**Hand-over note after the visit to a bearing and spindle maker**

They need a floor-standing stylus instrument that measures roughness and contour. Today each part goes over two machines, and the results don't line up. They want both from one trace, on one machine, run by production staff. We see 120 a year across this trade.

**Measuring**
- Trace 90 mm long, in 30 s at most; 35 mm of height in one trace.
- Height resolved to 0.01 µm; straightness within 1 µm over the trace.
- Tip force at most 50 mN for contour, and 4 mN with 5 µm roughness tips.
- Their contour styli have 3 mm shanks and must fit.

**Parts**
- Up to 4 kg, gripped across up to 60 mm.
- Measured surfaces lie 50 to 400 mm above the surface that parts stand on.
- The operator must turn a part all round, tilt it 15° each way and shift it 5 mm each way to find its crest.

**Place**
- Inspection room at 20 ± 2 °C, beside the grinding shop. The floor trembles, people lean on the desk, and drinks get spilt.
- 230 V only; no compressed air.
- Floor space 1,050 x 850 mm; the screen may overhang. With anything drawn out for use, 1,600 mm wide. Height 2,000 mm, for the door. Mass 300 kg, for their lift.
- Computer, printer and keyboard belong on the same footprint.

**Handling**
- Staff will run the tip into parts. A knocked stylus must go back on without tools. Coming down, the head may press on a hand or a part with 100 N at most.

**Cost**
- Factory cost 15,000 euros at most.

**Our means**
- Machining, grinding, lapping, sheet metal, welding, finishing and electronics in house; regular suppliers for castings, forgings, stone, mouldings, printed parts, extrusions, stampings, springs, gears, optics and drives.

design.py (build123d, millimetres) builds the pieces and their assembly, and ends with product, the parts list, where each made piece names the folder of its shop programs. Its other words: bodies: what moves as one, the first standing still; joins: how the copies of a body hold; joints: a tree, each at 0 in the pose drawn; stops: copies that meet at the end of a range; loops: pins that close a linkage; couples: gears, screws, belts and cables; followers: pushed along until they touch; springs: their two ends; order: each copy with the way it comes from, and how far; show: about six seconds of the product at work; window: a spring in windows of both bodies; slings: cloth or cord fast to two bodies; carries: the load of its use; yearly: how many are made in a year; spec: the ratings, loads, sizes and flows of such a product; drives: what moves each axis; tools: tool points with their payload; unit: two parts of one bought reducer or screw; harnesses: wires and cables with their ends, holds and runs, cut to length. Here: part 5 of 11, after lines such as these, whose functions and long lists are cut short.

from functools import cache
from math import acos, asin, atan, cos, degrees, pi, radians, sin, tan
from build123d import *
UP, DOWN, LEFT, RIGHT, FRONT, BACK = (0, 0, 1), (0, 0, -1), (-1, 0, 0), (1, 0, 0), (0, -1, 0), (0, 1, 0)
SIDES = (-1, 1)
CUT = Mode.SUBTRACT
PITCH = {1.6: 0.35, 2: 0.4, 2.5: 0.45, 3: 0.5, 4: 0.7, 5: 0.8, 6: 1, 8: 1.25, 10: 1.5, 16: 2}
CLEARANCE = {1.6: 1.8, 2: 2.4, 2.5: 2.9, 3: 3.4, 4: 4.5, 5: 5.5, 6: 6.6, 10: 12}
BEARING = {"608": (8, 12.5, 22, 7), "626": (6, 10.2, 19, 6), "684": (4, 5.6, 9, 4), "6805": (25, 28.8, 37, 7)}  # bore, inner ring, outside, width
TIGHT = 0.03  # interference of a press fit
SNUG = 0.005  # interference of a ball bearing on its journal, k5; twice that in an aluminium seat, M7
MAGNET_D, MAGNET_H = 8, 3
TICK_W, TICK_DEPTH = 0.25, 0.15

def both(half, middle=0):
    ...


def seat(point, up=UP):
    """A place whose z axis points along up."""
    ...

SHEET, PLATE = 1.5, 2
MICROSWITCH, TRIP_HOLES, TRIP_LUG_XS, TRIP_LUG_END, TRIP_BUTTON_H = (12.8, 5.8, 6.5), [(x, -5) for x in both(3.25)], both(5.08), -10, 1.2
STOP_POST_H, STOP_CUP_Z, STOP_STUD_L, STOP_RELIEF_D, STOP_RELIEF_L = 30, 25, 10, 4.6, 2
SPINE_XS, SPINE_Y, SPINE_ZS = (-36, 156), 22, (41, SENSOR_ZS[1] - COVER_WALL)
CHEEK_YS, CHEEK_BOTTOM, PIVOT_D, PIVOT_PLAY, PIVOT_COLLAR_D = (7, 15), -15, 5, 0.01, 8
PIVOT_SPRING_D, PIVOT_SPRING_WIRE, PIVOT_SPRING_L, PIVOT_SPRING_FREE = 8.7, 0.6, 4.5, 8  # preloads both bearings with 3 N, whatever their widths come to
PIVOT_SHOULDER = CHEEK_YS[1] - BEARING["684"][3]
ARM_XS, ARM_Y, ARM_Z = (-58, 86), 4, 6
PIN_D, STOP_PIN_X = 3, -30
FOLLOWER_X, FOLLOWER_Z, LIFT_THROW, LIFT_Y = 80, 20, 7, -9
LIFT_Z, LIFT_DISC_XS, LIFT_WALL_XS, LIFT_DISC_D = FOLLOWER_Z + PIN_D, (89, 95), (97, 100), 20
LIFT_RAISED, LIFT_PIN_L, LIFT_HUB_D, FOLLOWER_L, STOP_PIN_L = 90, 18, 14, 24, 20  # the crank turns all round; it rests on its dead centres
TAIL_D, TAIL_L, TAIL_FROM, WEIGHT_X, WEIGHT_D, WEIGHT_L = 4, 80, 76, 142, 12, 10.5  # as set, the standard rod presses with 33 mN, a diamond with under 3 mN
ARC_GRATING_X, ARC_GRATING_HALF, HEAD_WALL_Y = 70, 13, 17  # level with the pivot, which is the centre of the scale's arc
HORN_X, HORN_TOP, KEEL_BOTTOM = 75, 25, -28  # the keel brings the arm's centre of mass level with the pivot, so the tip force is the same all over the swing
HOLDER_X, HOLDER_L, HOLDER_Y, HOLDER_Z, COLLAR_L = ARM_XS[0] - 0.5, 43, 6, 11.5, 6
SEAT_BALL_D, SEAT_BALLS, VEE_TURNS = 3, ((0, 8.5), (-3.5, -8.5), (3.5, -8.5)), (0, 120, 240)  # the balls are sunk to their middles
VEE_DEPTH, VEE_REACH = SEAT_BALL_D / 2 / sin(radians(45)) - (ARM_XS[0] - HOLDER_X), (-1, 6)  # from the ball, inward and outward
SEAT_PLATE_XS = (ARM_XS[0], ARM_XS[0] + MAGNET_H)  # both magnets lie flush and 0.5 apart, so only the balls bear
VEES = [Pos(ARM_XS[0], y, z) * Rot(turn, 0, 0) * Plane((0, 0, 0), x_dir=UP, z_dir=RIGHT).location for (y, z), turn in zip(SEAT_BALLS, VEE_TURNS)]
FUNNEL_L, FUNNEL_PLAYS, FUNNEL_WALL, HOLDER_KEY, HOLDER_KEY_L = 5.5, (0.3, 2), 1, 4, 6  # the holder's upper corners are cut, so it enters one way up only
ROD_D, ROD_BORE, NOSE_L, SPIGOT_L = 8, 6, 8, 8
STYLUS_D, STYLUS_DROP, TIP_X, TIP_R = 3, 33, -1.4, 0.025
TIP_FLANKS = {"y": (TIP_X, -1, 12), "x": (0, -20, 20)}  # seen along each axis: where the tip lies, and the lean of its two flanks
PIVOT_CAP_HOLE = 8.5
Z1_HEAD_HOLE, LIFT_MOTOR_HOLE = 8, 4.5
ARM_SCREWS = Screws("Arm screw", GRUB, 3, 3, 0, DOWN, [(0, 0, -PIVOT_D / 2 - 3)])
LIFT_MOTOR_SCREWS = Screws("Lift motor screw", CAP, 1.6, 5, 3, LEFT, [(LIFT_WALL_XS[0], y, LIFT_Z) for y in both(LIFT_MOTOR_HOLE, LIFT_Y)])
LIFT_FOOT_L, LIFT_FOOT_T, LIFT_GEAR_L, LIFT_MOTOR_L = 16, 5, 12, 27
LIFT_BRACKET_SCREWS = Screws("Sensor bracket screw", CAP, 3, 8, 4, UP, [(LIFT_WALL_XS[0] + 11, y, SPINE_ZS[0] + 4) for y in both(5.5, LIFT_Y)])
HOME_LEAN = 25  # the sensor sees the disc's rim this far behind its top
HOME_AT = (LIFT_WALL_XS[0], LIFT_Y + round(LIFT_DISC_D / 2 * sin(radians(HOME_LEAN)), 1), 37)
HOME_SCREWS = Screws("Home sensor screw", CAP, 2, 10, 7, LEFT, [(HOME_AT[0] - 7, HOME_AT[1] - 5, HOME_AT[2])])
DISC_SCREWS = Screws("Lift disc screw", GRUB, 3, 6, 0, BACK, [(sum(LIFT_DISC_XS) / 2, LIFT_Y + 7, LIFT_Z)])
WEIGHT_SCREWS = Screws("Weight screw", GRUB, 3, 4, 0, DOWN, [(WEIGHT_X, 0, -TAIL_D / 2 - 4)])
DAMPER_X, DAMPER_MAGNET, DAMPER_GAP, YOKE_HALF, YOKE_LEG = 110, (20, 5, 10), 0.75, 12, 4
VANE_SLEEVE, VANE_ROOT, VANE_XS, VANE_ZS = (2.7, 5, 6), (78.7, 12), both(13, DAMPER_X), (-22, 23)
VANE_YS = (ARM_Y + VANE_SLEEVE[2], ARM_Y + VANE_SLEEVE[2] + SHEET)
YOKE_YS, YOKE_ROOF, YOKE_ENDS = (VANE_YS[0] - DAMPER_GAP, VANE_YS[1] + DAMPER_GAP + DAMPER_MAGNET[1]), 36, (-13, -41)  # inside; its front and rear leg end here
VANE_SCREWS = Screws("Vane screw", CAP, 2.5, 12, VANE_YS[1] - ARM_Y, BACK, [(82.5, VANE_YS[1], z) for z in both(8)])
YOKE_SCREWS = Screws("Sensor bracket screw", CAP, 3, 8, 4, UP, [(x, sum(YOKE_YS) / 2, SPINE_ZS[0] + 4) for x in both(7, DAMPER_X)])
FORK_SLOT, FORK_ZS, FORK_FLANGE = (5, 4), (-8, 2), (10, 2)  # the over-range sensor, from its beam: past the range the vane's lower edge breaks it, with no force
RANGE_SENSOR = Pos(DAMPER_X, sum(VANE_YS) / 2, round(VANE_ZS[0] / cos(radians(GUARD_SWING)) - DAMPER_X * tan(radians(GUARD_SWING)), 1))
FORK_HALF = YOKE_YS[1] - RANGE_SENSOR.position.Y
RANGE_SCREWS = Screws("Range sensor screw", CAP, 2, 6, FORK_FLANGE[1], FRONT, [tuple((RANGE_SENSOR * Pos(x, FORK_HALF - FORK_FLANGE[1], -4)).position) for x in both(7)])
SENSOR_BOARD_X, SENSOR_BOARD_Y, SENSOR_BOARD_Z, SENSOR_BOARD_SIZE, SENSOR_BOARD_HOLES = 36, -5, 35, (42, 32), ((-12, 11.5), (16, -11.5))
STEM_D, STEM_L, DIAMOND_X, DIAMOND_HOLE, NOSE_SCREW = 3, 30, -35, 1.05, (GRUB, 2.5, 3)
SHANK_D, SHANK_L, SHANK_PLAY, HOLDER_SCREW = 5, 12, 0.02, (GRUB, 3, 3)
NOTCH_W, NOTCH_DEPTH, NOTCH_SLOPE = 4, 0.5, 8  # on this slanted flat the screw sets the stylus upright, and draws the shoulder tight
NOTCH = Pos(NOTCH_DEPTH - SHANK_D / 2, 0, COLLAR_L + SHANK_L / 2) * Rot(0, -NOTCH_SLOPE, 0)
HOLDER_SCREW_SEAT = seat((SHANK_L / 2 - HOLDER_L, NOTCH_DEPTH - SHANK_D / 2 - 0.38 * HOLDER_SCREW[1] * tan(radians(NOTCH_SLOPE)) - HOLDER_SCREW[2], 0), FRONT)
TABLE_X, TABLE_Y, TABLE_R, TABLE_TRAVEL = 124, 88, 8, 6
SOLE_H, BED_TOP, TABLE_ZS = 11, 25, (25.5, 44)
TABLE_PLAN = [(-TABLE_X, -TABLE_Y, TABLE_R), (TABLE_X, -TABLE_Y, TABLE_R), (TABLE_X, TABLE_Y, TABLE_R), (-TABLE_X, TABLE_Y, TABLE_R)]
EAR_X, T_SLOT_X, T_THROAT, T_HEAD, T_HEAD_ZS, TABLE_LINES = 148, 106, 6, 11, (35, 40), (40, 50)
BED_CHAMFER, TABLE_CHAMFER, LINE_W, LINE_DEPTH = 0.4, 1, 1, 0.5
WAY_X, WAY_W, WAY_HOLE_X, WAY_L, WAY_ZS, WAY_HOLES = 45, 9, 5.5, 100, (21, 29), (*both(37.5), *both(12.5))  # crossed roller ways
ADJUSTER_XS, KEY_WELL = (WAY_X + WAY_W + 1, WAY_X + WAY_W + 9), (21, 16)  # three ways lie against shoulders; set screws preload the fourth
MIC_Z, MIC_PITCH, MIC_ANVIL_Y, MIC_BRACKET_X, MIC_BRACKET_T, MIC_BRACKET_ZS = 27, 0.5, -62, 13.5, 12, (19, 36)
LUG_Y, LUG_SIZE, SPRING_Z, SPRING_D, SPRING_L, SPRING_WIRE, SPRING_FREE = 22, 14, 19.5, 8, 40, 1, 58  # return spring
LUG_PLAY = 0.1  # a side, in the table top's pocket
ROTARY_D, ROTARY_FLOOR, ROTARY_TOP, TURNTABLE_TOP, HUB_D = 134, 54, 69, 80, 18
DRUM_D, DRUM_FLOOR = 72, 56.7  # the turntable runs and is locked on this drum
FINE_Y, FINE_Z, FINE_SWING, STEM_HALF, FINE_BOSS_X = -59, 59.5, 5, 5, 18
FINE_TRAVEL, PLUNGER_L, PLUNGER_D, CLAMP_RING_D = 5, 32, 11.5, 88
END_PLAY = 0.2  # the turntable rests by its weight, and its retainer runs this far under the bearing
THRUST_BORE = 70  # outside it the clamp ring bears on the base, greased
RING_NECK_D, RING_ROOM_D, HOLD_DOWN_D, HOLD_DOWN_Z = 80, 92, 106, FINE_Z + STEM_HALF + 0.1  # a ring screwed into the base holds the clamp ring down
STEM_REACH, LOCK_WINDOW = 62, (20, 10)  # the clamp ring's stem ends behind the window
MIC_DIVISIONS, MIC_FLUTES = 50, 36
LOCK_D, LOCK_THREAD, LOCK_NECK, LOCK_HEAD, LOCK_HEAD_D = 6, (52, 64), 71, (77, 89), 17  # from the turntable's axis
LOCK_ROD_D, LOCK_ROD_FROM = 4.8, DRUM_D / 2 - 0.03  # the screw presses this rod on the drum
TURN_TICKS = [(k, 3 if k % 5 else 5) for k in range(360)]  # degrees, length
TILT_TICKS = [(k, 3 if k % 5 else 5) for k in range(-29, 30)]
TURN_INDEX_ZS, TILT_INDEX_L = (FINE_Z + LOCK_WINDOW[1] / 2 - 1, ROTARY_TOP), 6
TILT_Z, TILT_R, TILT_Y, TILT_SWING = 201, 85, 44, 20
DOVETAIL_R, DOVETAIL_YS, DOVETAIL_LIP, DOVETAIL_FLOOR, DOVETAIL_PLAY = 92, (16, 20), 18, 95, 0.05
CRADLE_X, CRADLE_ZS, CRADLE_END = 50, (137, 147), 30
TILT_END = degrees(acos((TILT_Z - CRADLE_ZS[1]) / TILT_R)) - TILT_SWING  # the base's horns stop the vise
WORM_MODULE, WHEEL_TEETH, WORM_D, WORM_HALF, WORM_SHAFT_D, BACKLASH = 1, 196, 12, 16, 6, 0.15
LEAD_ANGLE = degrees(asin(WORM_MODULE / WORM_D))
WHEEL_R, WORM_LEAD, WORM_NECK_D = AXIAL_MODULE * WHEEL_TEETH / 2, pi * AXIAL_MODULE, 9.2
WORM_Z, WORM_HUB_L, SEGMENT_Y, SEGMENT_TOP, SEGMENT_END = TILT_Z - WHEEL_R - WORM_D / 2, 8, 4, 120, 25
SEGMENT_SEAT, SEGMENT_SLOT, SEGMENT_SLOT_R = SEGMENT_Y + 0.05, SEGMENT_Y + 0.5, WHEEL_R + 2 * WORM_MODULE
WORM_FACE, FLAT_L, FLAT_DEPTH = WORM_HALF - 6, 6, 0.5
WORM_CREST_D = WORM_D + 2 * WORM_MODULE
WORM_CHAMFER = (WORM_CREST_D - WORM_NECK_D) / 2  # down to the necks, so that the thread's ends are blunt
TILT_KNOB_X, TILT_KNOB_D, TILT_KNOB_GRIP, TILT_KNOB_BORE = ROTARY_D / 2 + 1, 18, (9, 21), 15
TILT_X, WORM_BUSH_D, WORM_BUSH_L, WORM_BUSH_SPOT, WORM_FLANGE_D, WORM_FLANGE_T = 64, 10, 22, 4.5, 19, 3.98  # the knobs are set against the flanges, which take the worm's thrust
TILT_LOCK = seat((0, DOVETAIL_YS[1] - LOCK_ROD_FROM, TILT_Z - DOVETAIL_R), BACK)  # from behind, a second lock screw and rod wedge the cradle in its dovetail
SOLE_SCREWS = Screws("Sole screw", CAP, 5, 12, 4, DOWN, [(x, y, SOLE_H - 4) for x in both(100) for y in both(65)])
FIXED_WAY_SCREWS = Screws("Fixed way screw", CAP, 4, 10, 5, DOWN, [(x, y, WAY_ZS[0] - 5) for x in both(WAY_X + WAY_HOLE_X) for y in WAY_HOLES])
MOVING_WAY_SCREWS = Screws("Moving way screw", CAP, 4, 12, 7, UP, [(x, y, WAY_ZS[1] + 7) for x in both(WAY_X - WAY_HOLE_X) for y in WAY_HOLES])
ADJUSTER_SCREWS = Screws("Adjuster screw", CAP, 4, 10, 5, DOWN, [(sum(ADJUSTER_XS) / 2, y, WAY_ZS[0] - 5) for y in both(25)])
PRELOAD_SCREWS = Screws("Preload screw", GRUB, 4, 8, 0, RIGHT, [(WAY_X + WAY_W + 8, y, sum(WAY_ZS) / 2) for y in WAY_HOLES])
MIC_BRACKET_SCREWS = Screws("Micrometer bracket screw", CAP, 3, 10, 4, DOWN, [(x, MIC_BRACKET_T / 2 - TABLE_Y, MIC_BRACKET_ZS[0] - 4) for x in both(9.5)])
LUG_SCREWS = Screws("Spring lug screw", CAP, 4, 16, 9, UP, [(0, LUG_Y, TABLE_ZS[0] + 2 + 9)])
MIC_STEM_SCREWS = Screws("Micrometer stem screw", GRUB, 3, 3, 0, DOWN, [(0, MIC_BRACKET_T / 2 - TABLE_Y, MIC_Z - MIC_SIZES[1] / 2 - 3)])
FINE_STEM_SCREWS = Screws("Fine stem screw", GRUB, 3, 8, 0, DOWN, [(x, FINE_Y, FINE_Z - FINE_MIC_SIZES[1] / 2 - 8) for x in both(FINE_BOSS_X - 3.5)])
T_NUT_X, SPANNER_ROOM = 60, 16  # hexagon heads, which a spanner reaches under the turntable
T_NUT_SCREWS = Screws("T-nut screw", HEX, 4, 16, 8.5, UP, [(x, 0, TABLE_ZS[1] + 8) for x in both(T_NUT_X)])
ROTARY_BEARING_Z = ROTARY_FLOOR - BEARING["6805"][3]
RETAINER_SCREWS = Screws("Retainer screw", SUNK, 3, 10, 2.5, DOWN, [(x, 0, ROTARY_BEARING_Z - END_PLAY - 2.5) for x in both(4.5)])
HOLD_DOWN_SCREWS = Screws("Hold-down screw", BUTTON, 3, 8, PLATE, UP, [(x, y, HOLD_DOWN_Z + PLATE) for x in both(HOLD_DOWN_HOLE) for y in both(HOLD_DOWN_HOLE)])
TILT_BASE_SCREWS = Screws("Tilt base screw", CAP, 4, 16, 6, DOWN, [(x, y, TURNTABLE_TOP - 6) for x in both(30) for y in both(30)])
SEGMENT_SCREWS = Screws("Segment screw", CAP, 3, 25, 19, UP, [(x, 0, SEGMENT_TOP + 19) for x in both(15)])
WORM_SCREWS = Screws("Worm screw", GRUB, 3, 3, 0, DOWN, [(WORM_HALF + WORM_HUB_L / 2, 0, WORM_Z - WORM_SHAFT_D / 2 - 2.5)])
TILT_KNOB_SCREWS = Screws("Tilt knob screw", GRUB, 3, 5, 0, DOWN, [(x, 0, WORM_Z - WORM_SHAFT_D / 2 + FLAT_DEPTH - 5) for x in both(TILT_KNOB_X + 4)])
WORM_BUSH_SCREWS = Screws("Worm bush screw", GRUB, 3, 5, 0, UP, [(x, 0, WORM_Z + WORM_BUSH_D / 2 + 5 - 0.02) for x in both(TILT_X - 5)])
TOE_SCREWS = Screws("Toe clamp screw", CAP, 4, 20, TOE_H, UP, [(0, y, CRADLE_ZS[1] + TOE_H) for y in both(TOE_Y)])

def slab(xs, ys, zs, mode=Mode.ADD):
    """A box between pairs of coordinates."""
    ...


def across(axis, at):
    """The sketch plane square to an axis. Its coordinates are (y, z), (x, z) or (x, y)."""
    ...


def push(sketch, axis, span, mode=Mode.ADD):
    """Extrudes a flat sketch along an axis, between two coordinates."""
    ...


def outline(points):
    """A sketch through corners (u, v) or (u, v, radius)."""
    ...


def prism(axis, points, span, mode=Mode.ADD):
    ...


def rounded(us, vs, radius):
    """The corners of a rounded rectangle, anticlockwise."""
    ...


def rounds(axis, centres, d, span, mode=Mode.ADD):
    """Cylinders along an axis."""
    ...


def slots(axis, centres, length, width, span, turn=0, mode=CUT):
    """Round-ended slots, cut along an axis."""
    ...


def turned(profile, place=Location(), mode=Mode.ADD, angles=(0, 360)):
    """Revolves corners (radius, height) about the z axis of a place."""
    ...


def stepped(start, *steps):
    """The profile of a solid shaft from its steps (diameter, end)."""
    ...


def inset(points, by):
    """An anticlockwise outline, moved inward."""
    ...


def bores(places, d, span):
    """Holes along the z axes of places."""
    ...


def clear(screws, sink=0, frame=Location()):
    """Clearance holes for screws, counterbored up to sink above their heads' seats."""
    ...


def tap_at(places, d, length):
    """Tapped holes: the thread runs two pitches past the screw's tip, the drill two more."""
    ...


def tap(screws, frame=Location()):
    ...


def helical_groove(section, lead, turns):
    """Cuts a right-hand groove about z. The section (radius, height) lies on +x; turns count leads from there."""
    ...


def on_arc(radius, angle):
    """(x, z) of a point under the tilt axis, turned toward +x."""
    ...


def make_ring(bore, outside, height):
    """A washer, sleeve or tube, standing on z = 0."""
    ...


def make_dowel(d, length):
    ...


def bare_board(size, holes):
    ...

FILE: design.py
def make_lift_bracket():
    """Hangs under the spine, and carries the lift motor and the home sensor."""
    (face, back), top, bottom = LIFT_WALL_XS, SPINE_ZS[0], LIFT_Z - 7
    with BuildPart() as bracket:
        prism("y", [(face, bottom), (back, bottom), (back, top - LIFT_FOOT_T), (face + LIFT_FOOT_L, top - LIFT_FOOT_T), (face + LIFT_FOOT_L, top), (face, top)], both(10, LIFT_Y))
        rounds("x", [(LIFT_Y, LIFT_Z)], 4.1, LIFT_WALL_XS, CUT)
        rounds("z", [point[:2] for point in LIFT_BRACKET_SCREWS.points], LIFT_BRACKET_SCREWS.d, (top - LIFT_FOOT_T, top), CUT)
        clear(LIFT_MOTOR_SCREWS)
        tap(HOME_SCREWS)
    return bracket.part


@cache
def make_pivot_cap():
    with BuildPart() as cap:
        prism("z", rounded(both(12.5), both(7), 3), (0, PLATE))
        Hole(3.25)
        rounds("z", [(x, 0) for x in both(PIVOT_CAP_HOLE)], CLEARANCE[2.5], (0, PLATE), CUT)
    return cap.part


def make_pivot_spring():
    return make_ring(PIVOT_SPRING_D - 2 * PIVOT_SPRING_WIRE, PIVOT_SPRING_D, PIVOT_SPRING_L)


def make_pivot_shaft():
    """Slides into the arm from behind; its collar sets the gap between grating and read head."""
    end, journal = CHEEK_YS[1], BEARING["684"][0] + SNUG
    with BuildPart() as shaft:
        turned(stepped(-end, (journal, -PIVOT_SHOULDER), (PIVOT_D - PIVOT_PLAY, ARM_Y), (PIVOT_COLLAR_D, PIVOT_SHOULDER - 1), (PIVOT_D, PIVOT_SHOULDER), (journal, end)))
        chamfer([shaft.edges().sort_by(Axis.Z)[k] for k in (0, -1)], 0.3)
    return shaft.part


def make_seat_plate():
    """Hardened, with three vees for the rod holder's balls; it lies round the arm's magnet."""
    with BuildPart() as vee:
        prism("x", [(-VEE_DEPTH, 0), (VEE_DEPTH, 0), (0, VEE_DEPTH)], VEE_REACH)
        turned([(0, 0), (VEE_DEPTH, 0), (0, VEE_DEPTH)], Pos(VEE_REACH[0], 0, 0), angles=(90, 270))
    with BuildPart() as plate:
        slab(SEAT_PLATE_XS, both(HOLDER_Y), both(HOLDER_Z))
        rounds("x", [(0, 0)], MAGNET_D + 0.3, SEAT_PLATE_XS, CUT)
        with Locations(*VEES):
            add(vee.part, mode=CUT)
    return plate.part


def keyed_section(margin):
    """The corners of the holder's end, grown by a margin."""
    half = [(HOLDER_Y, -HOLDER_Z), (HOLDER_Y, HOLDER_Z - HOLDER_KEY), (HOLDER_Y - HOLDER_KEY, HOLDER_Z)]
    return inset(half + [(-y, z) for y, z in half[::-1]], -margin)


def make_seat_funnel():
    """Bonded round the arm's head. It leads the holder's balls into the vees, and flares enough to let the rod break away."""
    face, (near, wide) = ARM_XS[0], FUNNEL_PLAYS
    with BuildPart() as funnel:
        loft([across("x", x) * outline(rounded(both(HOLDER_Y + play + FUNNEL_WALL), both(HOLDER_Z + play + FUNNEL_WALL), FUNNEL_WALL))
              for x, play in ((face - FUNNEL_L, wide), (face, near), (face + 6, near))], ruled=True)
        loft([across("x", x) * outline(keyed_section(play)) for x, play in ((face - FUNNEL_L, wide), (face, near))], ruled=True, mode=CUT)
        slab((face, face + 6), both(HOLDER_Y + 0.05), both(HOLDER_Z + 0.05), CUT)
    return funnel.part


def make_sensor_arm():
    """Its head takes the seat plate and the magnet; its fin carries the grating, and the horn the follower."""
    head, neck, fin, tail = SEAT_PLATE_XS[1], ARM_XS[0] + 6, ARC_GRATING_X - 8, ARM_XS[1]
    lower, upper = ([(head, side * HOLDER_Z), (neck, side * HOLDER_Z), (neck, side * ARM_Z, 3), (fin, side * ARM_Z, 4), (fin, side * ARC_GRATING_HALF, 1.5),
                     (HORN_X, side * ARC_GRATING_HALF, 4), (HORN_X, end, 3), (tail, end, 3)] for side, end in zip(SIDES, (KEEL_BOTTOM, HORN_TOP)))
    with BuildPart() as arm:
        prism("y", lower + upper[::-1], both(ARM_Y))
        slab((head, neck), both(HOLDER_Y), both(HOLDER_Z))
        rounds("y", [(0, 0)], PIVOT_D, both(ARM_Y), CUT)
        rounds("z", [(0, 0)], ARM_SCREWS.d, (-ARM_Z, 0), CUT)
        rounds("y", [(FOLLOWER_X, FOLLOWER_Z)], PIN_D - TIGHT, both(ARM_Y), CUT)
        rounds("x", [(0, 0)], TAIL_D - TIGHT, (TAIL_FROM, tail), CUT)
        slab((HORN_X - 1, tail), (-ARM_Y, 0), (FOLLOWER_Z - PIN_D, HORN_TOP), CUT)  # the lift pin passes here
        rounds("y", [point[::2] for point in VANE_SCREWS.points], VANE_SCREWS.d, both(ARM_Y), CUT)
    return arm.part


def make_balance_weight():
    with BuildPart() as weight:
        rounds("x", [(0, 0)], WEIGHT_D, both(WEIGHT_L / 2))
        rounds("x", [(0, 0)], TAIL_D + 0.05, both(WEIGHT_L / 2), CUT)
        tap(WEIGHT_SCREWS, Pos(-WEIGHT_X, 0, 0))
    return weight.part


def make_arm_grating():
    with BuildPart() as glass:
        slab(both(6), (0, 2), both(ARC_GRATING_HALF))
    return glass.part


def make_arm_head():
    with BuildPart() as head:
        prism("y", rounded(both(7), both(13), 1.5), (-10, 0))
        rounds("y", [(0, z) for z in both(Z1_HEAD_HOLE)], 3, (-6.5, 0), CUT)
    return head.part


def make_lift_motor():
    """Gear motor 12 x 10, its face on z = 0 and its shaft toward -z."""
    with BuildPart() as motor:
        slab(both(6), both(5), (0, LIFT_GEAR_L))
        prism("z", rounded(both(6), both(5), 3.5), (LIFT_GEAR_L, LIFT_MOTOR_L))
        rounds("z", [(0, 0)], 4, (-0.7, 0))
        rounds("z", [(0, 0)], 3.05, (-0.7, 6), CUT)
        rounds("z", [(x, 0) for x in both(LIFT_MOTOR_HOLE)], 1.6, (0, 3), CUT)
    return motor.part


def make_lift_shaft():
    with BuildPart() as shaft:
        rounds("z", [(0, 0)], 3, (-10, 6))
        slab((1, 2), both(2), (-10, -2), CUT)
    return shaft.part


def make_lift_disc():
    """Its pin presses the follower down to raise the tip. Half of the rim is cut back, with the set screw in it: the sensor sees one step at home, the other when raised."""
    xs = (0, LIFT_DISC_XS[1] - LIFT_DISC_XS[0])
    with BuildSketch() as track:
        Circle(LIFT_DISC_D / 2)
        Rectangle(LIFT_DISC_D, LIFT_DISC_D, align=(Align.CENTER, Align.MIN), mode=CUT)
        Circle(LIFT_HUB_D / 2)
        fillet([track.vertices().sort_by_distance((u, 0, 0))[0] for u in both(LIFT_HUB_D / 2)], 1.6)
    with BuildPart() as disc:
        push(Rot(0, 0, -HOME_LEAN) * track.sketch, "x", xs)
        rounds("x", [(0, 0)], PIN_D, xs, CUT)
        rounds("x", [(-LIFT_THROW, 0)], PIN_D - TIGHT, xs, CUT)
        tap(DISC_SCREWS, Pos(-LIFT_DISC_XS[0], -LIFT_Y, -LIFT_Z))
    return disc.part


def make_home_sensor():
    with BuildPart() as sensor:
        slab((-7, 0), (-8, 3), both(3))
        clear(HOME_SCREWS, frame=Pos(HOME_AT).inverse())
    return sensor.part


def make_damper_vane():
    """Pure aluminium, for its conductivity; it covers the magnets over the whole swing."""
    (root, half), (near, far), (low, high) = VANE_ROOT, VANE_XS, VANE_ZS
    with BuildPart() as vane:
        prism("y", [(root, -half, 2), (near - 6, -half, 3), (near, low, 2), (far, low, 2), (far, high, 2), (near, high, 2), (near - 6, half, 3), (root, half, 2)], VANE_YS)
        clear(VANE_SCREWS)
    return vane.part


def make_damper_yoke():
    """Hangs under the spine, astride the vane. Its rear leg carries the magnets and the over-range sensor; the front leg closes their field."""
    (front, rear), (short, long), top = YOKE_YS, YOKE_ENDS, SPINE_ZS[0]
    with BuildPart() as yoke:
        prism("x", [(front - YOKE_LEG, top), (front - YOKE_LEG, short), (front, short), (front, YOKE_ROOF, 3.1), (rear, YOKE_ROOF, 3.1), (rear, long),
                    (rear + YOKE_LEG, long), (rear + YOKE_LEG, top)], both(YOKE_HALF, DAMPER_X))
        rounds("z", [point[:2] for point in YOKE_SCREWS.points], YOKE_SCREWS.d, (YOKE_ROOF - 1, top), CUT)
        rounds("y", [point[::2] for point in RANGE_SCREWS.points], RANGE_SCREWS.d, (rear, rear + YOKE_LEG), CUT)
    return yoke.part


@cache
def make_damper_magnet():
    with BuildPart() as magnet:
        Box(*DAMPER_MAGNET)
    return magnet.part


def make_range_sensor():
    """A slotted light barrier on a flange; origin in its beam."""
    with BuildPart() as sensor:
        slab(both(3), both(FORK_HALF), FORK_ZS)
        slab(both(FORK_FLANGE[0]), (FORK_HALF - FORK_FLANGE[1], FORK_HALF), (FORK_ZS[0], 0))
        slab(both(3), both(FORK_SLOT[0] / 2), (-FORK_SLOT[1], FORK_ZS[1]), CUT)
        clear(RANGE_SCREWS, frame=RANGE_SENSOR.inverse())
    return sensor.part


def make_trip_switch():
    length, width, height = MICROSWITCH
    with BuildPart() as switch:
        slab(both(length / 2), both(width / 2), (-height, 0))
        slab(both(0.65), both(1.5), (-3, 0), CUT)
        rounds("y", TRIP_HOLES, 2.2, both(width), CUT)
        for x in TRIP_LUG_XS:
            slab(both(0.2, x), both(1), (TRIP_LUG_END, -height))
    return switch.part


def make_trip_button():
    with BuildPart() as button:
        prism("y", [(-0.6, -2), (0.6, -2), (0.6, TRIP_BUTTON_H, 0.4), (-0.6, TRIP_BUTTON_H, 0.4)], both(1.45))
    return button.part


def make_sensor_board():
    return bare_board(SENSOR_BOARD_SIZE, SENSOR_BOARD_HOLES)


@cache
def make_rod_holder():
    """Origin on its seat face; a set screw clamps the rod's stem in its socket."""
    with BuildPart() as holder:
        prism("y", [(-HOLDER_KEY_L, -HOLDER_Z), (-HOLDER_KEY_L, HOLDER_Z), (-25, HOLDER_Z), (-HOLDER_L, 6.5), (-HOLDER_L, -6.5), (-25, -HOLDER_Z)], both(HOLDER_Y))
        prism("x", keyed_section(0), (-HOLDER_KEY_L, 0))
        prism("y", rounded((-30, -7), both(8.5), 3.5), (1.5 - HOLDER_Y, HOLDER_Y), CUT)
        rounds("x", [(0, 0)], SHANK_D, (-HOLDER_L, -30), CUT)
        bores([HOLDER_SCREW_SEAT], HOLDER_SCREW[1], (-HOLDER_SCREW[2] - 1.4, HOLDER_Y))
        rounds("x", [(0, 0)], MAGNET_D + 0.1, (-MAGNET_H, 0), CUT)
        rounds("x", SEAT_BALLS, SEAT_BALL_D, (-SEAT_BALL_D / 2, 0), CUT)
    return holder.part


def make_rod_collar():
    return make_ring(ROD_D + 0.1, 15, COLLAR_L)


@cache
def make_rod_stem():
    with BuildPart() as stem:
        turned(stepped(-SPIGOT_L, (ROD_BORE - 0.1, 0), (ROD_D, COLLAR_L), (SHANK_D - SHANK_PLAY, COLLAR_L + SHANK_L)))
        chamfer(stem.edges().sort_by(Axis.Z)[-1], 0.3)
        with Locations(NOTCH):
            Box(1, SHANK_D, NOTCH_W, align=(Align.MAX, Align.CENTER, Align.CENTER), mode=CUT)
    return stem.part


@cache
def make_rod_nose():
    """Takes a stylus of 3 across its axis, clamped by a set screw from the end."""
    with BuildPart() as nose:
        turned(stepped(-SPIGOT_L, (ROD_BORE - 0.1, 0), (ROD_D, NOSE_L + 1)))
        rounds("y", [(0, NOSE_L / 2)], STYLUS_D, both(ROD_D), CUT)
        rounds("z", [(0, 0)], NOSE_SCREW[1], (NOSE_L / 2, NOSE_L + 1), CUT)
    return nose.part


@cache
def make_bore_nose():
    """A slim nose for small bores, with a cross hole for a diamond stylus."""
    with BuildPart() as nose:
        turned(stepped(-SPIGOT_L, (ROD_BORE - 0.1, 0), (ROD_D, NOSE_L), (STEM_D, NOSE_L + STEM_L)))
        rounds("y", [(0, -DIAMOND_X)], DIAMOND_HOLE, both(ROD_D), CUT)
    return nose.part


def tip_outline(u, *leans, drop=STYLUS_DROP):
    """Two flanks, and their corner rounded to the tip radius, whose lowest point lies at u."""
    middle, half = radians(sum(leans) / 2), radians(leans[1] - leans[0]) / 2
    apex = Vector(u, TIP_R - drop) - Vector(sin(middle), cos(middle)) * (TIP_R / sin(half))
    left, right = ((apex.X + (ROD_D - apex.Y) * tan(radians(lean)), ROD_D) for lean in leans)
    return [left, (apex.X, apex.Y, TIP_R), right]


@cache
def make_contour_stylus(drop=STYLUS_DROP):
    """Carbide, with a single bevel, relieved at the sides and ground to the tip radius; origin on the rod's axis."""
    with BuildPart() as stylus:
        rounds("z", [(0, 0)], STYLUS_D - 0.02, (-drop, ROD_D / 2))
        for axis, flanks in TIP_FLANKS.items():
            prism(axis, tip_outline(*flanks, drop=drop), both(STYLUS_D), Mode.INTERSECT)
    return stylus.part


@cache
def make_diamond_stylus(length):
    top = STEM_D / 2
    with BuildPart() as stylus:
        turned([(0, top - length), (0.5, top - length + 0.9), (0.5, top), (0, top)])
    return stylus.part


# ================================================================ Cross table
def make_table_sole():
    end = [(TABLE_X, -TABLE_Y, TABLE_R), (TABLE_X, -76, 7), (EAR_X, -54, 3), (EAR_X, 54, 3), (TABLE_X, 76, 7), (TABLE_X, TABLE_Y, TABLE_R)]
    with BuildPart() as sole:
        prism("z", end + [(-x, -y, r) for x, y, r in end], (0, SOLE_H))
        slots("z", [(x, 0) for x in both(EAR_X)], 28, 7, (0, SOLE_H))
        clear(SOLE_SCREWS, SOLE_H)
    return sole.part


def way_pocket(side, span, level, face):
    """A pocket along the ways on one side, between two distances from the middle."""
    prism("z", rounded(sorted(side * x for x in span), both(WAY_L / 2 + TABLE_TRAVEL + 4), 3), (level, face), CUT)


def make_table_bed():
    floor = SPRING_Z - SPRING_D / 2 - 0.5
    with BuildPart() as bed:
        prism("z", TABLE_PLAN, (SOLE_H, BED_TOP))
        chamfer(bed.edges().group_by(Axis.Z)[0], BED_CHAMFER)
        for side, shoulder in zip(SIDES, (WAY_X + WAY_W, ADJUSTER_XS[1])):
            way_pocket(side, (WAY_X - WAY_W - 1, shoulder), WAY_ZS[0], BED_TOP)
            way_pocket(side, (WAY_X - WAY_W - 1, WAY_X + 0.5), WAY_ZS[0] - 0.5, BED_TOP)
        for y in WAY_HOLES:  # with the sole off, a key reaches the preload screws from below
            prism("z", rounded((ADJUSTER_XS[1] - 3, ADJUSTER_XS[1] + KEY_WELL[0]), both(KEY_WELL[1] / 2, y), 3), (SOLE_H, BED_TOP), CUT)
        slab(both(MIC_BRACKET_X + 0.1), (-TABLE_Y, MIC_BRACKET_T - TABLE_Y), (MIC_BRACKET_ZS[0], BED_TOP), CUT)
        prism("z", rounded(both(MIC_BRACKET_X + 0.1), (-TABLE_Y, MIC_ANVIL_Y + TABLE_TRAVEL + 2), 3), (MIC_BRACKET_ZS[0], BED_TOP), CUT)
        prism("z", rounded(both(LUG_SIZE / 2 + 3.5), both(LUG_SIZE / 2 + TABLE_TRAVEL, LUG_Y), 3), (floor, BED_TOP), CUT)  # its ends stop the lug
        prism("z", rounded(both(SPRING_D / 2 + 0.5), (LUG_Y, LUG_Y + LUG_SIZE / 2 + SPRING_L - 4), 2), (floor, BED_TOP), CUT)
        slots("z", [(0, LUG_Y + LUG_SIZE / 2 + SPRING_L - 4)], 18, 8, (floor, BED_TOP))
        rounds("y", [(x, 18) for x in both(25)], 4, (-TABLE_Y, 8 - TABLE_Y), CUT)
        tap(SOLE_SCREWS)
        clear(FIXED_WAY_SCREWS, 5)
        clear(ADJUSTER_SCREWS, 5)
        clear(MIC_BRACKET_SCREWS, 4)
        bores(MIC_STEM_SCREWS.seats, 4, (0, BED_TOP))
    return bed.part


def make_table_top():
    under, top = TABLE_ZS
    entries = [(x, 0) for x in both(T_SLOT_X)]
    with BuildPart() as table:
        prism("z", TABLE_PLAN, TABLE_ZS)
        chamfer(table.edges().group_by(Axis.Z)[-1], TABLE_CHAMFER)
        slab(both(T_SLOT_X), both(T_THROAT / 2), (T_HEAD_ZS[1], top), CUT)
        slab(both(T_SLOT_X), both(T_HEAD / 2), T_HEAD_ZS, CUT)
        rounds("z", entries, 20, (T_HEAD_ZS[0], top), CUT)
        rounds("z", entries, 5, TABLE_ZS, CUT)
        for side in SIDES:  # lines to set the work by
            slab(both(LINE_W / 2, side * TABLE_LINES[0]), (side * TABLE_LINES[1], side * TABLE_Y), (top - LINE_DEPTH, top), CUT)
            slab(both(TABLE_X), both(LINE_W / 2, side * TABLE_LINES[1]), (top - LINE_DEPTH, top), CUT)
        for side, reach in zip(SIDES, (WAY_X + WAY_W + 1, ADJUSTER_XS[1] + KEY_WELL[0])):
            way_pocket(side, (WAY_X - WAY_W, reach), WAY_ZS[1], under)
            way_pocket(side, (WAY_X - 0.5, reach), WAY_ZS[1] + 0.5, under)
        prism("z", rounded(both(MIC_BRACKET_X + 0.5), (-TABLE_Y - 5, MIC_ANVIL_Y), 3), (under, MIC_BRACKET_ZS[1] + 0.5), CUT)
        prism("z", rounded(both(LUG_SIZE / 2 + 3.5), both(LUG_SIZE / 2 + LUG_PLAY, LUG_Y), 3), (under, under + 2), CUT)
        clear(MOVING_WAY_SCREWS, 10)
        clear(LUG_SCREWS, 10)
    return table.part


@cache
def make_fixed_way():
    """The outer way of a crossed roller pair; origin on the rollers' line."""
    half = (WAY_ZS[1] - WAY_ZS[0]) / 2
    with BuildPart() as way:
        prism("y", [(0.25, -half), (WAY_W, -half), (WAY_W, half), (0.25, half), (0.25, 1.8), (2.05, 0), (0.25, -1.8)], both(WAY_L / 2))
        rounds("z", [(WAY_HOLE_X, y) for y in WAY_HOLES], 4, both(half), CUT)
    return way.part


@cache
def make_moving_way():
    """The inner way, with the rollers as a ridge."""
    half = (WAY_ZS[1] - WAY_ZS[0]) / 2
    with BuildPart() as way:
        prism("y", [(-WAY_W, -half), (-0.25, -half), (-0.25, -2.25), (2, 0), (-0.25, 2.25), (-0.25, half), (-WAY_W, half)], both(WAY_L / 2))
        rounds("z", [(-WAY_HOLE_X, y) for y in WAY_HOLES], 4, both(half), CUT)
    return way.part


def make_way_adjuster():
    with BuildPart() as bar:
        slab(ADJUSTER_XS, both(WAY_L / 2), WAY_ZS)
        rounds("x", [point[1:] for point in PRELOAD_SCREWS.points], PRELOAD_SCREWS.d, ADJUSTER_XS, CUT)
        rounds("z", [point[:2] for point in ADJUSTER_SCREWS.points], ADJUSTER_SCREWS.d, WAY_ZS, CUT)
    return bar.part


def make_micrometer_bracket():
    ys = (-TABLE_Y, MIC_BRACKET_T - TABLE_Y)
    with BuildPart() as bracket:
        slab(both(MIC_BRACKET_X), ys, MIC_BRACKET_ZS)
        rounds("y", [(0, MIC_Z)], 10, ys, CUT)
        tap(MIC_BRACKET_SCREWS)
        tap(MIC_STEM_SCREWS)
    return bracket.part


def make_spring_lug():
    with BuildPart() as lug:
        slab(both(LUG_SIZE / 2), both(LUG_SIZE / 2, LUG_Y), (SPRING_Z - SPRING_D / 2, TABLE_ZS[0] + 2))
        tap(LUG_SCREWS)
    return lug.part


def make_return_spring():
    return make_ring(SPRING_D - 2 * SPRING_WIRE, SPRING_D, SPRING_L)


def make_micrometer_sleeve(spindle, stem, stem_l, sleeve, thimble, reach, length):
    """Origin on the stem's shoulder; the thimble lies toward +z."""
    with BuildPart() as body:
        turned(stepped(-stem_l, (stem, 0), (sleeve + 1, 5), (sleeve, length / 2)))
        Hole(spindle / 2)
        with Locations((0, sleeve / 2, length / 3)):  # index line, and a tick for each millimetre
            Box(TICK_W, 2 * TICK_DEPTH, 2 * TABLE_TRAVEL + 1, mode=CUT)
            with Locations(*[(0.8, 0, z) for z in range(-TABLE_TRAVEL, TABLE_TRAVEL + 1)]):
                Box(1.6, 4 * TICK_DEPTH, TICK_W, mode=CUT)
    return body.part


def make_micrometer_thimble(spindle, stem, stem_l, sleeve, thimble, reach, length):
    r, floor, start, grip = thimble / 2, length / 2 + TABLE_TRAVEL, length / 3, 0.6 * length
    with BuildPart() as body:
        turned([(0, -reach), (spindle / 2, -reach, spindle / 2 - 0.3), (spindle / 2, floor), (sleeve / 2 + 0.1, floor), (sleeve / 2 + 0.1, start),
                (sleeve / 2 + 0.5, start), (r - 0.6, start + 6), (r - 0.6, grip), (r, grip), (r, length - 4, 1),
                (r / 2, length - 4), (r / 2, length, 1.5), (0, length)])
        with Locations((0, 0, (grip + length - 4) / 2 - 0.5)), PolarLocations(r, MIC_FLUTES):  # knurl
            Box(0.5, 0.5, length - grip - 7, rotation=(0, 0, 45), mode=CUT)
        lean = degrees(atan((r - sleeve / 2 - 1.1) / 6))
        with Locations((0, 0, start)), PolarLocations(sleeve / 2 + 0.5, MIC_DIVISIONS):
            Box(2 * TICK_DEPTH, TICK_W, 6, rotation=(0, lean, 0), mode=CUT)
    return body.part


# ================================================================ Angle table
@cache
def make_t_nut():
    with BuildPart() as nut:
        slab(both(7), both(T_HEAD / 2 - 0.5), (T_HEAD_ZS[0] + 0.5, T_HEAD_ZS[1]))
        slab(both(7), both(T_THROAT / 2 - 0.1), (T_HEAD_ZS[1], TABLE_ZS[1] - 0.5))
        rounds("z", [(0, 0)], T_NUT_SCREWS.d, TABLE_ZS, CUT)
    return nut.part

def make_rotary_base():
    r, sole = ROTARY_D / 2, TABLE_ZS[1]
    bay = [(side * (STEM_HALF / cos(radians(FINE_SWING)) + reach * tan(radians(FINE_SWING))), -reach, 2.2)
           for side in SIDES for reach in (STEM_REACH + 1, 40)[::side]]
    with BuildPart() as base:
        rounds("z", [(0, 0)], ROTARY_D - 2, (sole, ROTARY_TOP))
        turned(stepped(sole, (34, ROTARY_BEARING_Z), (BEARING["6805"][2] - 2 * SNUG, ROTARY_FLOOR), (RING_ROOM_D, HOLD_DOWN_Z), (HOLD_DOWN_D + 0.5, ROTARY_TOP)), mode=CUT)
        prism("z", bay, (ROTARY_FLOOR, ROTARY_TOP), CUT)  # its sides stop the clamp ring's stem
        slots("y", [(0, FINE_Z)], *LOCK_WINDOW, (-r, 2 - STEM_REACH))
        for side in SIDES:
            prism("z", rounded(sorted((side * FINE_BOSS_X, side * r)), (-r - 5, FINE_Y + 8), 3), (FINE_Z - 8, ROTARY_TOP), CUT)
        rounds("x", [(FINE_Y, FINE_Z)], 6, both(FINE_BOSS_X), CUT)
        slots("z", [(x, 0) for x in both(T_NUT_X + 5)], 10 + SPANNER_ROOM, SPANNER_ROOM, (T_NUT_SCREWS.points[0][2], ROTARY_TOP))
        slab(both(TICK_W / 2), (-r, 1 + TICK_DEPTH - r), TURN_INDEX_ZS, CUT)
        slots("z", [(x, 0) for x in both(T_NUT_X + 5)], 10 + CLEARANCE[4], CLEARANCE[4], (sole, ROTARY_TOP))
        tap(FINE_STEM_SCREWS)
        tap(HOLD_DOWN_SCREWS)
    return base.part


def make_hold_down_ring():
    """Laps over the clamp ring's rim, so that a hand on the vise neither tips the stage nor draws the bearing from its seat."""
    with BuildPart() as ring:
        rounds("z", [(0, 0)], HOLD_DOWN_D, (HOLD_DOWN_Z, HOLD_DOWN_Z + PLATE))
        rounds("z", [(0, 0)], RING_NECK_D + 1, (HOLD_DOWN_Z, HOLD_DOWN_Z + PLATE), CUT)
        slab(both(T_NUT_X - SPANNER_ROOM / 2), both(HOLD_DOWN_D), (0, ROTARY_TOP), Mode.INTERSECT)
        clear(HOLD_DOWN_SCREWS)
    return ring.part


def make_clamp_ring():
    """Its rim slides on the base, whose bearing centres it; its stem turns it finely. The turntable rides on it and is locked by its drum."""
    bore, shoulder, _, _ = BEARING["6805"]
    zs, r = both(STEM_HALF, FINE_Z), CLAMP_RING_D / 2
    with BuildPart() as ring:
        turned(stepped(ROTARY_BEARING_Z, (bore + SNUG, ROTARY_FLOOR), (shoulder, zs[0]), (CLAMP_RING_D, zs[1]), (RING_NECK_D, ROTARY_TOP + 0.2)))
        prism("z", rounded(both(STEM_HALF), (-STEM_REACH, 0), 1.2), zs)
        fillet([edge for edge in ring.edges().filter_by(Axis.Z) if -r < edge.center().Y < -r / 2], 2.5)
        turned([(THRUST_BORE / 2, ROTARY_FLOOR), (r - 2, ROTARY_FLOOR), (r - 2, zs[0]), (THRUST_BORE / 2, zs[0])])
        turned(stepped(ROTARY_BEARING_Z, (HUB_D, DRUM_FLOOR), (DRUM_D, TURNTABLE_TOP)), mode=CUT)
        turned(stepped(0, (LOCK_D - PITCH[LOCK_D], LOCK_THREAD[0] - 3), (LOCK_D, ROTARY_D / 2)), seat((0, 0, FINE_Z), FRONT), CUT)
    return ring.part


def make_plunger_barrel():
    """Holds the clamp ring's stem against the fine micrometer; origin on its shoulder."""
    with BuildPart() as barrel:
        turned(stepped(-7, (6, 0), (PLUNGER_D, 2), (9, 3), (PLUNGER_D, 5), (9, 6), (PLUNGER_D, PLUNGER_L)))
        fillet(barrel.edges().sort_by(Axis.Z)[-1], 1.5)
        slab(both(0.6), both(PLUNGER_D), (PLUNGER_L - 1.5, PLUNGER_L), CUT)
        rounds("z", [(0, 0)], 4.04, (-7, PLUNGER_L - 4), CUT)
    return barrel.part


def make_plunger_pin():
    tip = STEM_HALF - FINE_BOSS_X
    with BuildPart() as pin:
        turned([(0, tip), (2, tip, 1.7), (2, 6), (0, 6)])
    return pin.part


def make_lock_screw():
    """Knurled, M6; origin on the turntable's axis."""
    with BuildPart() as screw:
        turned(stepped(LOCK_THREAD[0], (LOCK_D, LOCK_THREAD[1]), (STOP_RELIEF_D, LOCK_NECK), (9, LOCK_HEAD[0]), (LOCK_HEAD_D, LOCK_HEAD[1])))
        chamfer([screw.edges().sort_by(Axis.Z)[k] for k in (0, -1)], 0.8)
    return screw.part


def make_lock_rod():
    return make_dowel(LOCK_ROD_D, LOCK_THREAD[0] - LOCK_ROD_FROM)


def make_turntable():
    """Its rim is divided in degrees."""
    with BuildPart() as table:
        turned(stepped(ROTARY_BEARING_Z - END_PLAY, (HUB_D - 0.2, DRUM_FLOOR + 0.3), (DRUM_D - 0.06, ROTARY_TOP + 0.2), (ROTARY_D, TURNTABLE_TOP)))
        chamfer(table.edges().sort_by(Axis.Z)[-1], 1)
        clear(TILT_BASE_SCREWS, 5)
        tap(RETAINER_SCREWS)
        for length in {tick[1] for tick in TURN_TICKS}:
            with Locations(*[Rot(0, 0, k) * Pos(ROTARY_D / 2, 0, ROTARY_TOP + length / 2) for k, own in TURN_TICKS if own == length]):
                Box(2 * TICK_DEPTH, TICK_W, length, mode=CUT)
    return table.part


def make_retainer():
    t = RETAINER_SCREWS.grip
    with BuildPart() as retainer:
        rounds("z", [(0, 0)], 28, (-t, 0))
        with Locations(*[seat((x, y, -t), DOWN) for x, y, _ in RETAINER_SCREWS.points]):
            CounterSinkHole(CLEARANCE[3] / 2, 1.12 * RETAINER_SCREWS.d, counter_sink_angle=90)
    return retainer.part


def about_tilt_axis(half, mode=Mode.ADD):
    """Revolves a symmetric section, from the corners (radius, y) of one half."""
    turned(half + [(r, -y, *rest) for r, y, *rest in half[::-1]], seat((0, 0, TILT_Z), BACK), mode)


def base_flank(y):
    """A point (radius, y) on the flank of the base's dovetail."""
    neck, heel = DOVETAIL_YS
    return (TILT_R + (DOVETAIL_R - TILT_R) * (y - DOVETAIL_PLAY - neck) / (heel - neck), y)


def make_tilt_base():
    r, heel = ROTARY_D / 2, DOVETAIL_YS[1] + 0.4
    half = [(TILT_X, TURNTABLE_TOP), (TILT_X, 109), (*on_arc(102, TILT_END), 5), on_arc(TILT_R - 1, TILT_END)]
    with BuildPart() as base:
        prism("y", half + [(-x, *rest) for x, *rest in half[::-1]], both(TILT_Y))
        rounds("z", [(0, 0)], ROTARY_D - 2, (TURNTABLE_TOP, TILT_Z), Mode.INTERSECT)
        about_tilt_axis([(0, TILT_Y), (TILT_R, TILT_Y), (TILT_R, DOVETAIL_LIP), base_flank(DOVETAIL_LIP), (*base_flank(heel), 1.5), (DOVETAIL_FLOOR, heel, 1.5)], CUT)
        rounds("y", [(0, TILT_Z)], 2 * SEGMENT_SLOT_R, both(SEGMENT_SLOT), CUT)
        prism("z", rounded((-WORM_HALF - 0.5, WORM_HALF + WORM_HUB_L + 0.5), both(11), 4.5), (TURNTABLE_TOP, SEGMENT_TOP), CUT)
        rounds("x", [(0, WORM_Z)], WORM_SHAFT_D + 0.5, both(r), CUT)
        for side in SIDES:
            rounds("x", [(0, WORM_Z)], WORM_BUSH_D, (side * (TILT_X - WORM_BUSH_L - 2), side * r), CUT)
        bores(WORM_BUSH_SCREWS.seats, WORM_BUSH_SCREWS.d, (-WORM_BUSH_SCREWS.length - 1, 2))
        bores(WORM_BUSH_SCREWS.seats, WORM_BUSH_SPOT, (2, 8))
        slab(both(TICK_W / 2), (-TILT_Y, TICK_DEPTH - TILT_Y), both(TILT_INDEX_L, TILT_Z - TILT_R), CUT)
        turned(stepped(LOCK_ROD_FROM - 4, (LOCK_D - PITCH[LOCK_D], LOCK_THREAD[0] - 3), (LOCK_D, r)), TILT_LOCK, CUT)
        tap(TILT_BASE_SCREWS)
    return base.part


def make_cradle():
    """Rocks in the base's curved dovetail; its front is divided in degrees."""
    (under, top), (neck, heel) = CRADLE_ZS, DOVETAIL_YS
    with BuildPart() as cradle:
        about_tilt_axis([(0, TILT_Y), (TILT_R, TILT_Y), (TILT_R, neck, 1), (DOVETAIL_R, heel), (DOVETAIL_R + 1, heel)])
        shoulder = (TILT_Z - under) / cos(radians(CRADLE_END))
        prism("y", [on_arc(shoulder, -CRADLE_END), on_arc(120, -CRADLE_END), on_arc(120, CRADLE_END), on_arc(shoulder, CRADLE_END)], both(TILT_Y), Mode.INTERSECT)
        prism("z", rounded(both(CRADLE_X), both(TILT_Y + 2), 1.5), CRADLE_ZS)
        slab(both(TILT_R), both(SEGMENT_SEAT), (WORM_Z, SEGMENT_TOP), CUT)
        clear(SEGMENT_SCREWS, top - under)
        tap(TOE_SCREWS)
        tap_at([seat((0, y, top)) for y in both(39)], 4, 5)
        for length in {tick[1] for tick in TILT_TICKS}:
            with Locations(*[Pos(0, -TILT_Y, TILT_Z) * Rot(0, k, 0) * Pos(0, 0, -TILT_R) for k, own in TILT_TICKS if own == length]):
                Box(TICK_W, 2 * TICK_DEPTH, 2 * length, mode=CUT)
    return cradle.part


def rack_gap(pitch_line, outward):
    """A tooth gap of 20 degrees pressure angle: (height, half width) at its root and just past its tips."""
    half = WORM_LEAD / 4 + BACKLASH / 4
    return [(pitch_line + outward * h * WORM_MODULE, half + h * WORM_MODULE * tan(radians(20))) for h in (-1.25, 1.2)]


def worm_segment_blank():
    with BuildPart() as blank:
        rounds("y", [(0, TILT_Z)], 2 * (WHEEL_R + WORM_MODULE), both(SEGMENT_Y))
        slab(both(on_arc(WHEEL_R, SEGMENT_END)[0]), both(SEGMENT_Y), (WORM_Z, SEGMENT_TOP), Mode.INTERSECT)
        tap(SEGMENT_SCREWS)
    return blank.part


def make_worm_segment():
    """Part of a wheel of 196 teeth, which lie at the worm's lead angle."""
    step = 360 / WHEEL_TEETH
    (root, narrow), (tip, wide) = rack_gap(-WHEEL_R, -1)
    with BuildPart() as gap:
        prism("y", [(-narrow, root), (-wide, tip), (wide, tip), (narrow, root)], both(2 * SEGMENT_Y))
    with BuildPart() as segment:
        add(worm_segment_blank())
        count = round(SEGMENT_END / step)
        with Locations(*[Pos(0, 0, TILT_Z) * Rot(0, (k + 0.5) * step, 0) * Rot(0, 0, LEAD_ANGLE) for k in range(-count, count)]):
            add(gap.part, mode=CUT)
    return segment.part


def worm_blank():
    neck, crest, land = WORM_NECK_D / 2, WORM_CREST_D / 2, WORM_FACE - WORM_CHAMFER
    with BuildPart() as blank:
        turned(stepped(-WORM_HALF, (WORM_NECK_D, WORM_HALF), (WORM_D, WORM_HALF + WORM_HUB_L)))
        turned([(neck, -WORM_FACE), (crest, -land), (crest, land), (neck, WORM_FACE)])
    return blank.part


def make_worm():
    """Single start, right hand, along z; its +y side meshes."""
    (root, narrow), (tip, wide) = rack_gap(WORM_D / 2, 1)
    start = -WORM_LEAD / 4
    with BuildPart() as worm:
        add(worm_blank())
        helical_groove([(root, start - narrow), (tip, start - wide), (tip, start + wide), (root, start + narrow)], WORM_LEAD, range(-4, 4))
        Hole(WORM_SHAFT_D / 2)
        tap(WORM_SCREWS, seat((0, 0, WORM_Z), RIGHT).inverse())
    return worm.part


def make_worm_shaft():
    """With a flat under each set screw."""
    with BuildPart() as shaft:
        rounds("x", [(0, 0)], WORM_SHAFT_D - 0.04, both(TILT_KNOB_X + 14))
        for x, _, _ in WORM_SCREWS.points + TILT_KNOB_SCREWS.points:
            slab(both(FLAT_L / 2, x), both(WORM_SHAFT_D), (-WORM_SHAFT_D, FLAT_DEPTH - WORM_SHAFT_D / 2), CUT)
    return shaft.part


def make_worm_bush():
    """Carries the worm shaft; its knurled flange stands on z = 0."""
    with BuildPart() as bush:
        turned(stepped(-WORM_BUSH_L, (WORM_BUSH_D - 0.03, 0), (WORM_FLANGE_D, WORM_FLANGE_T)))
        chamfer([bush.edges().sort_by(Axis.Z)[k] for k in (0, -1)], 0.5)
        Hole(WORM_SHAFT_D / 2)
    return bush.part


@cache
def make_tilt_knob():
    """Knurled; along x from its inner end."""
    r, (start, end) = TILT_KNOB_D / 2, TILT_KNOB_GRIP
    with BuildPart() as knob:
        turned([(0, 0), (7.5, 0), (7.5, start - 1), (r - 1, start - 1), (r, start), (r, end), (r - 1, end + 1), (0, end + 1)], seat((0, 0, 0), RIGHT))
        rounds("x", [(0, 0)], WORM_SHAFT_D, (0, TILT_KNOB_BORE), CUT)
        tap(TILT_KNOB_SCREWS, Pos(-TILT_KNOB_X, 0, -WORM_Z))
    return knob.part
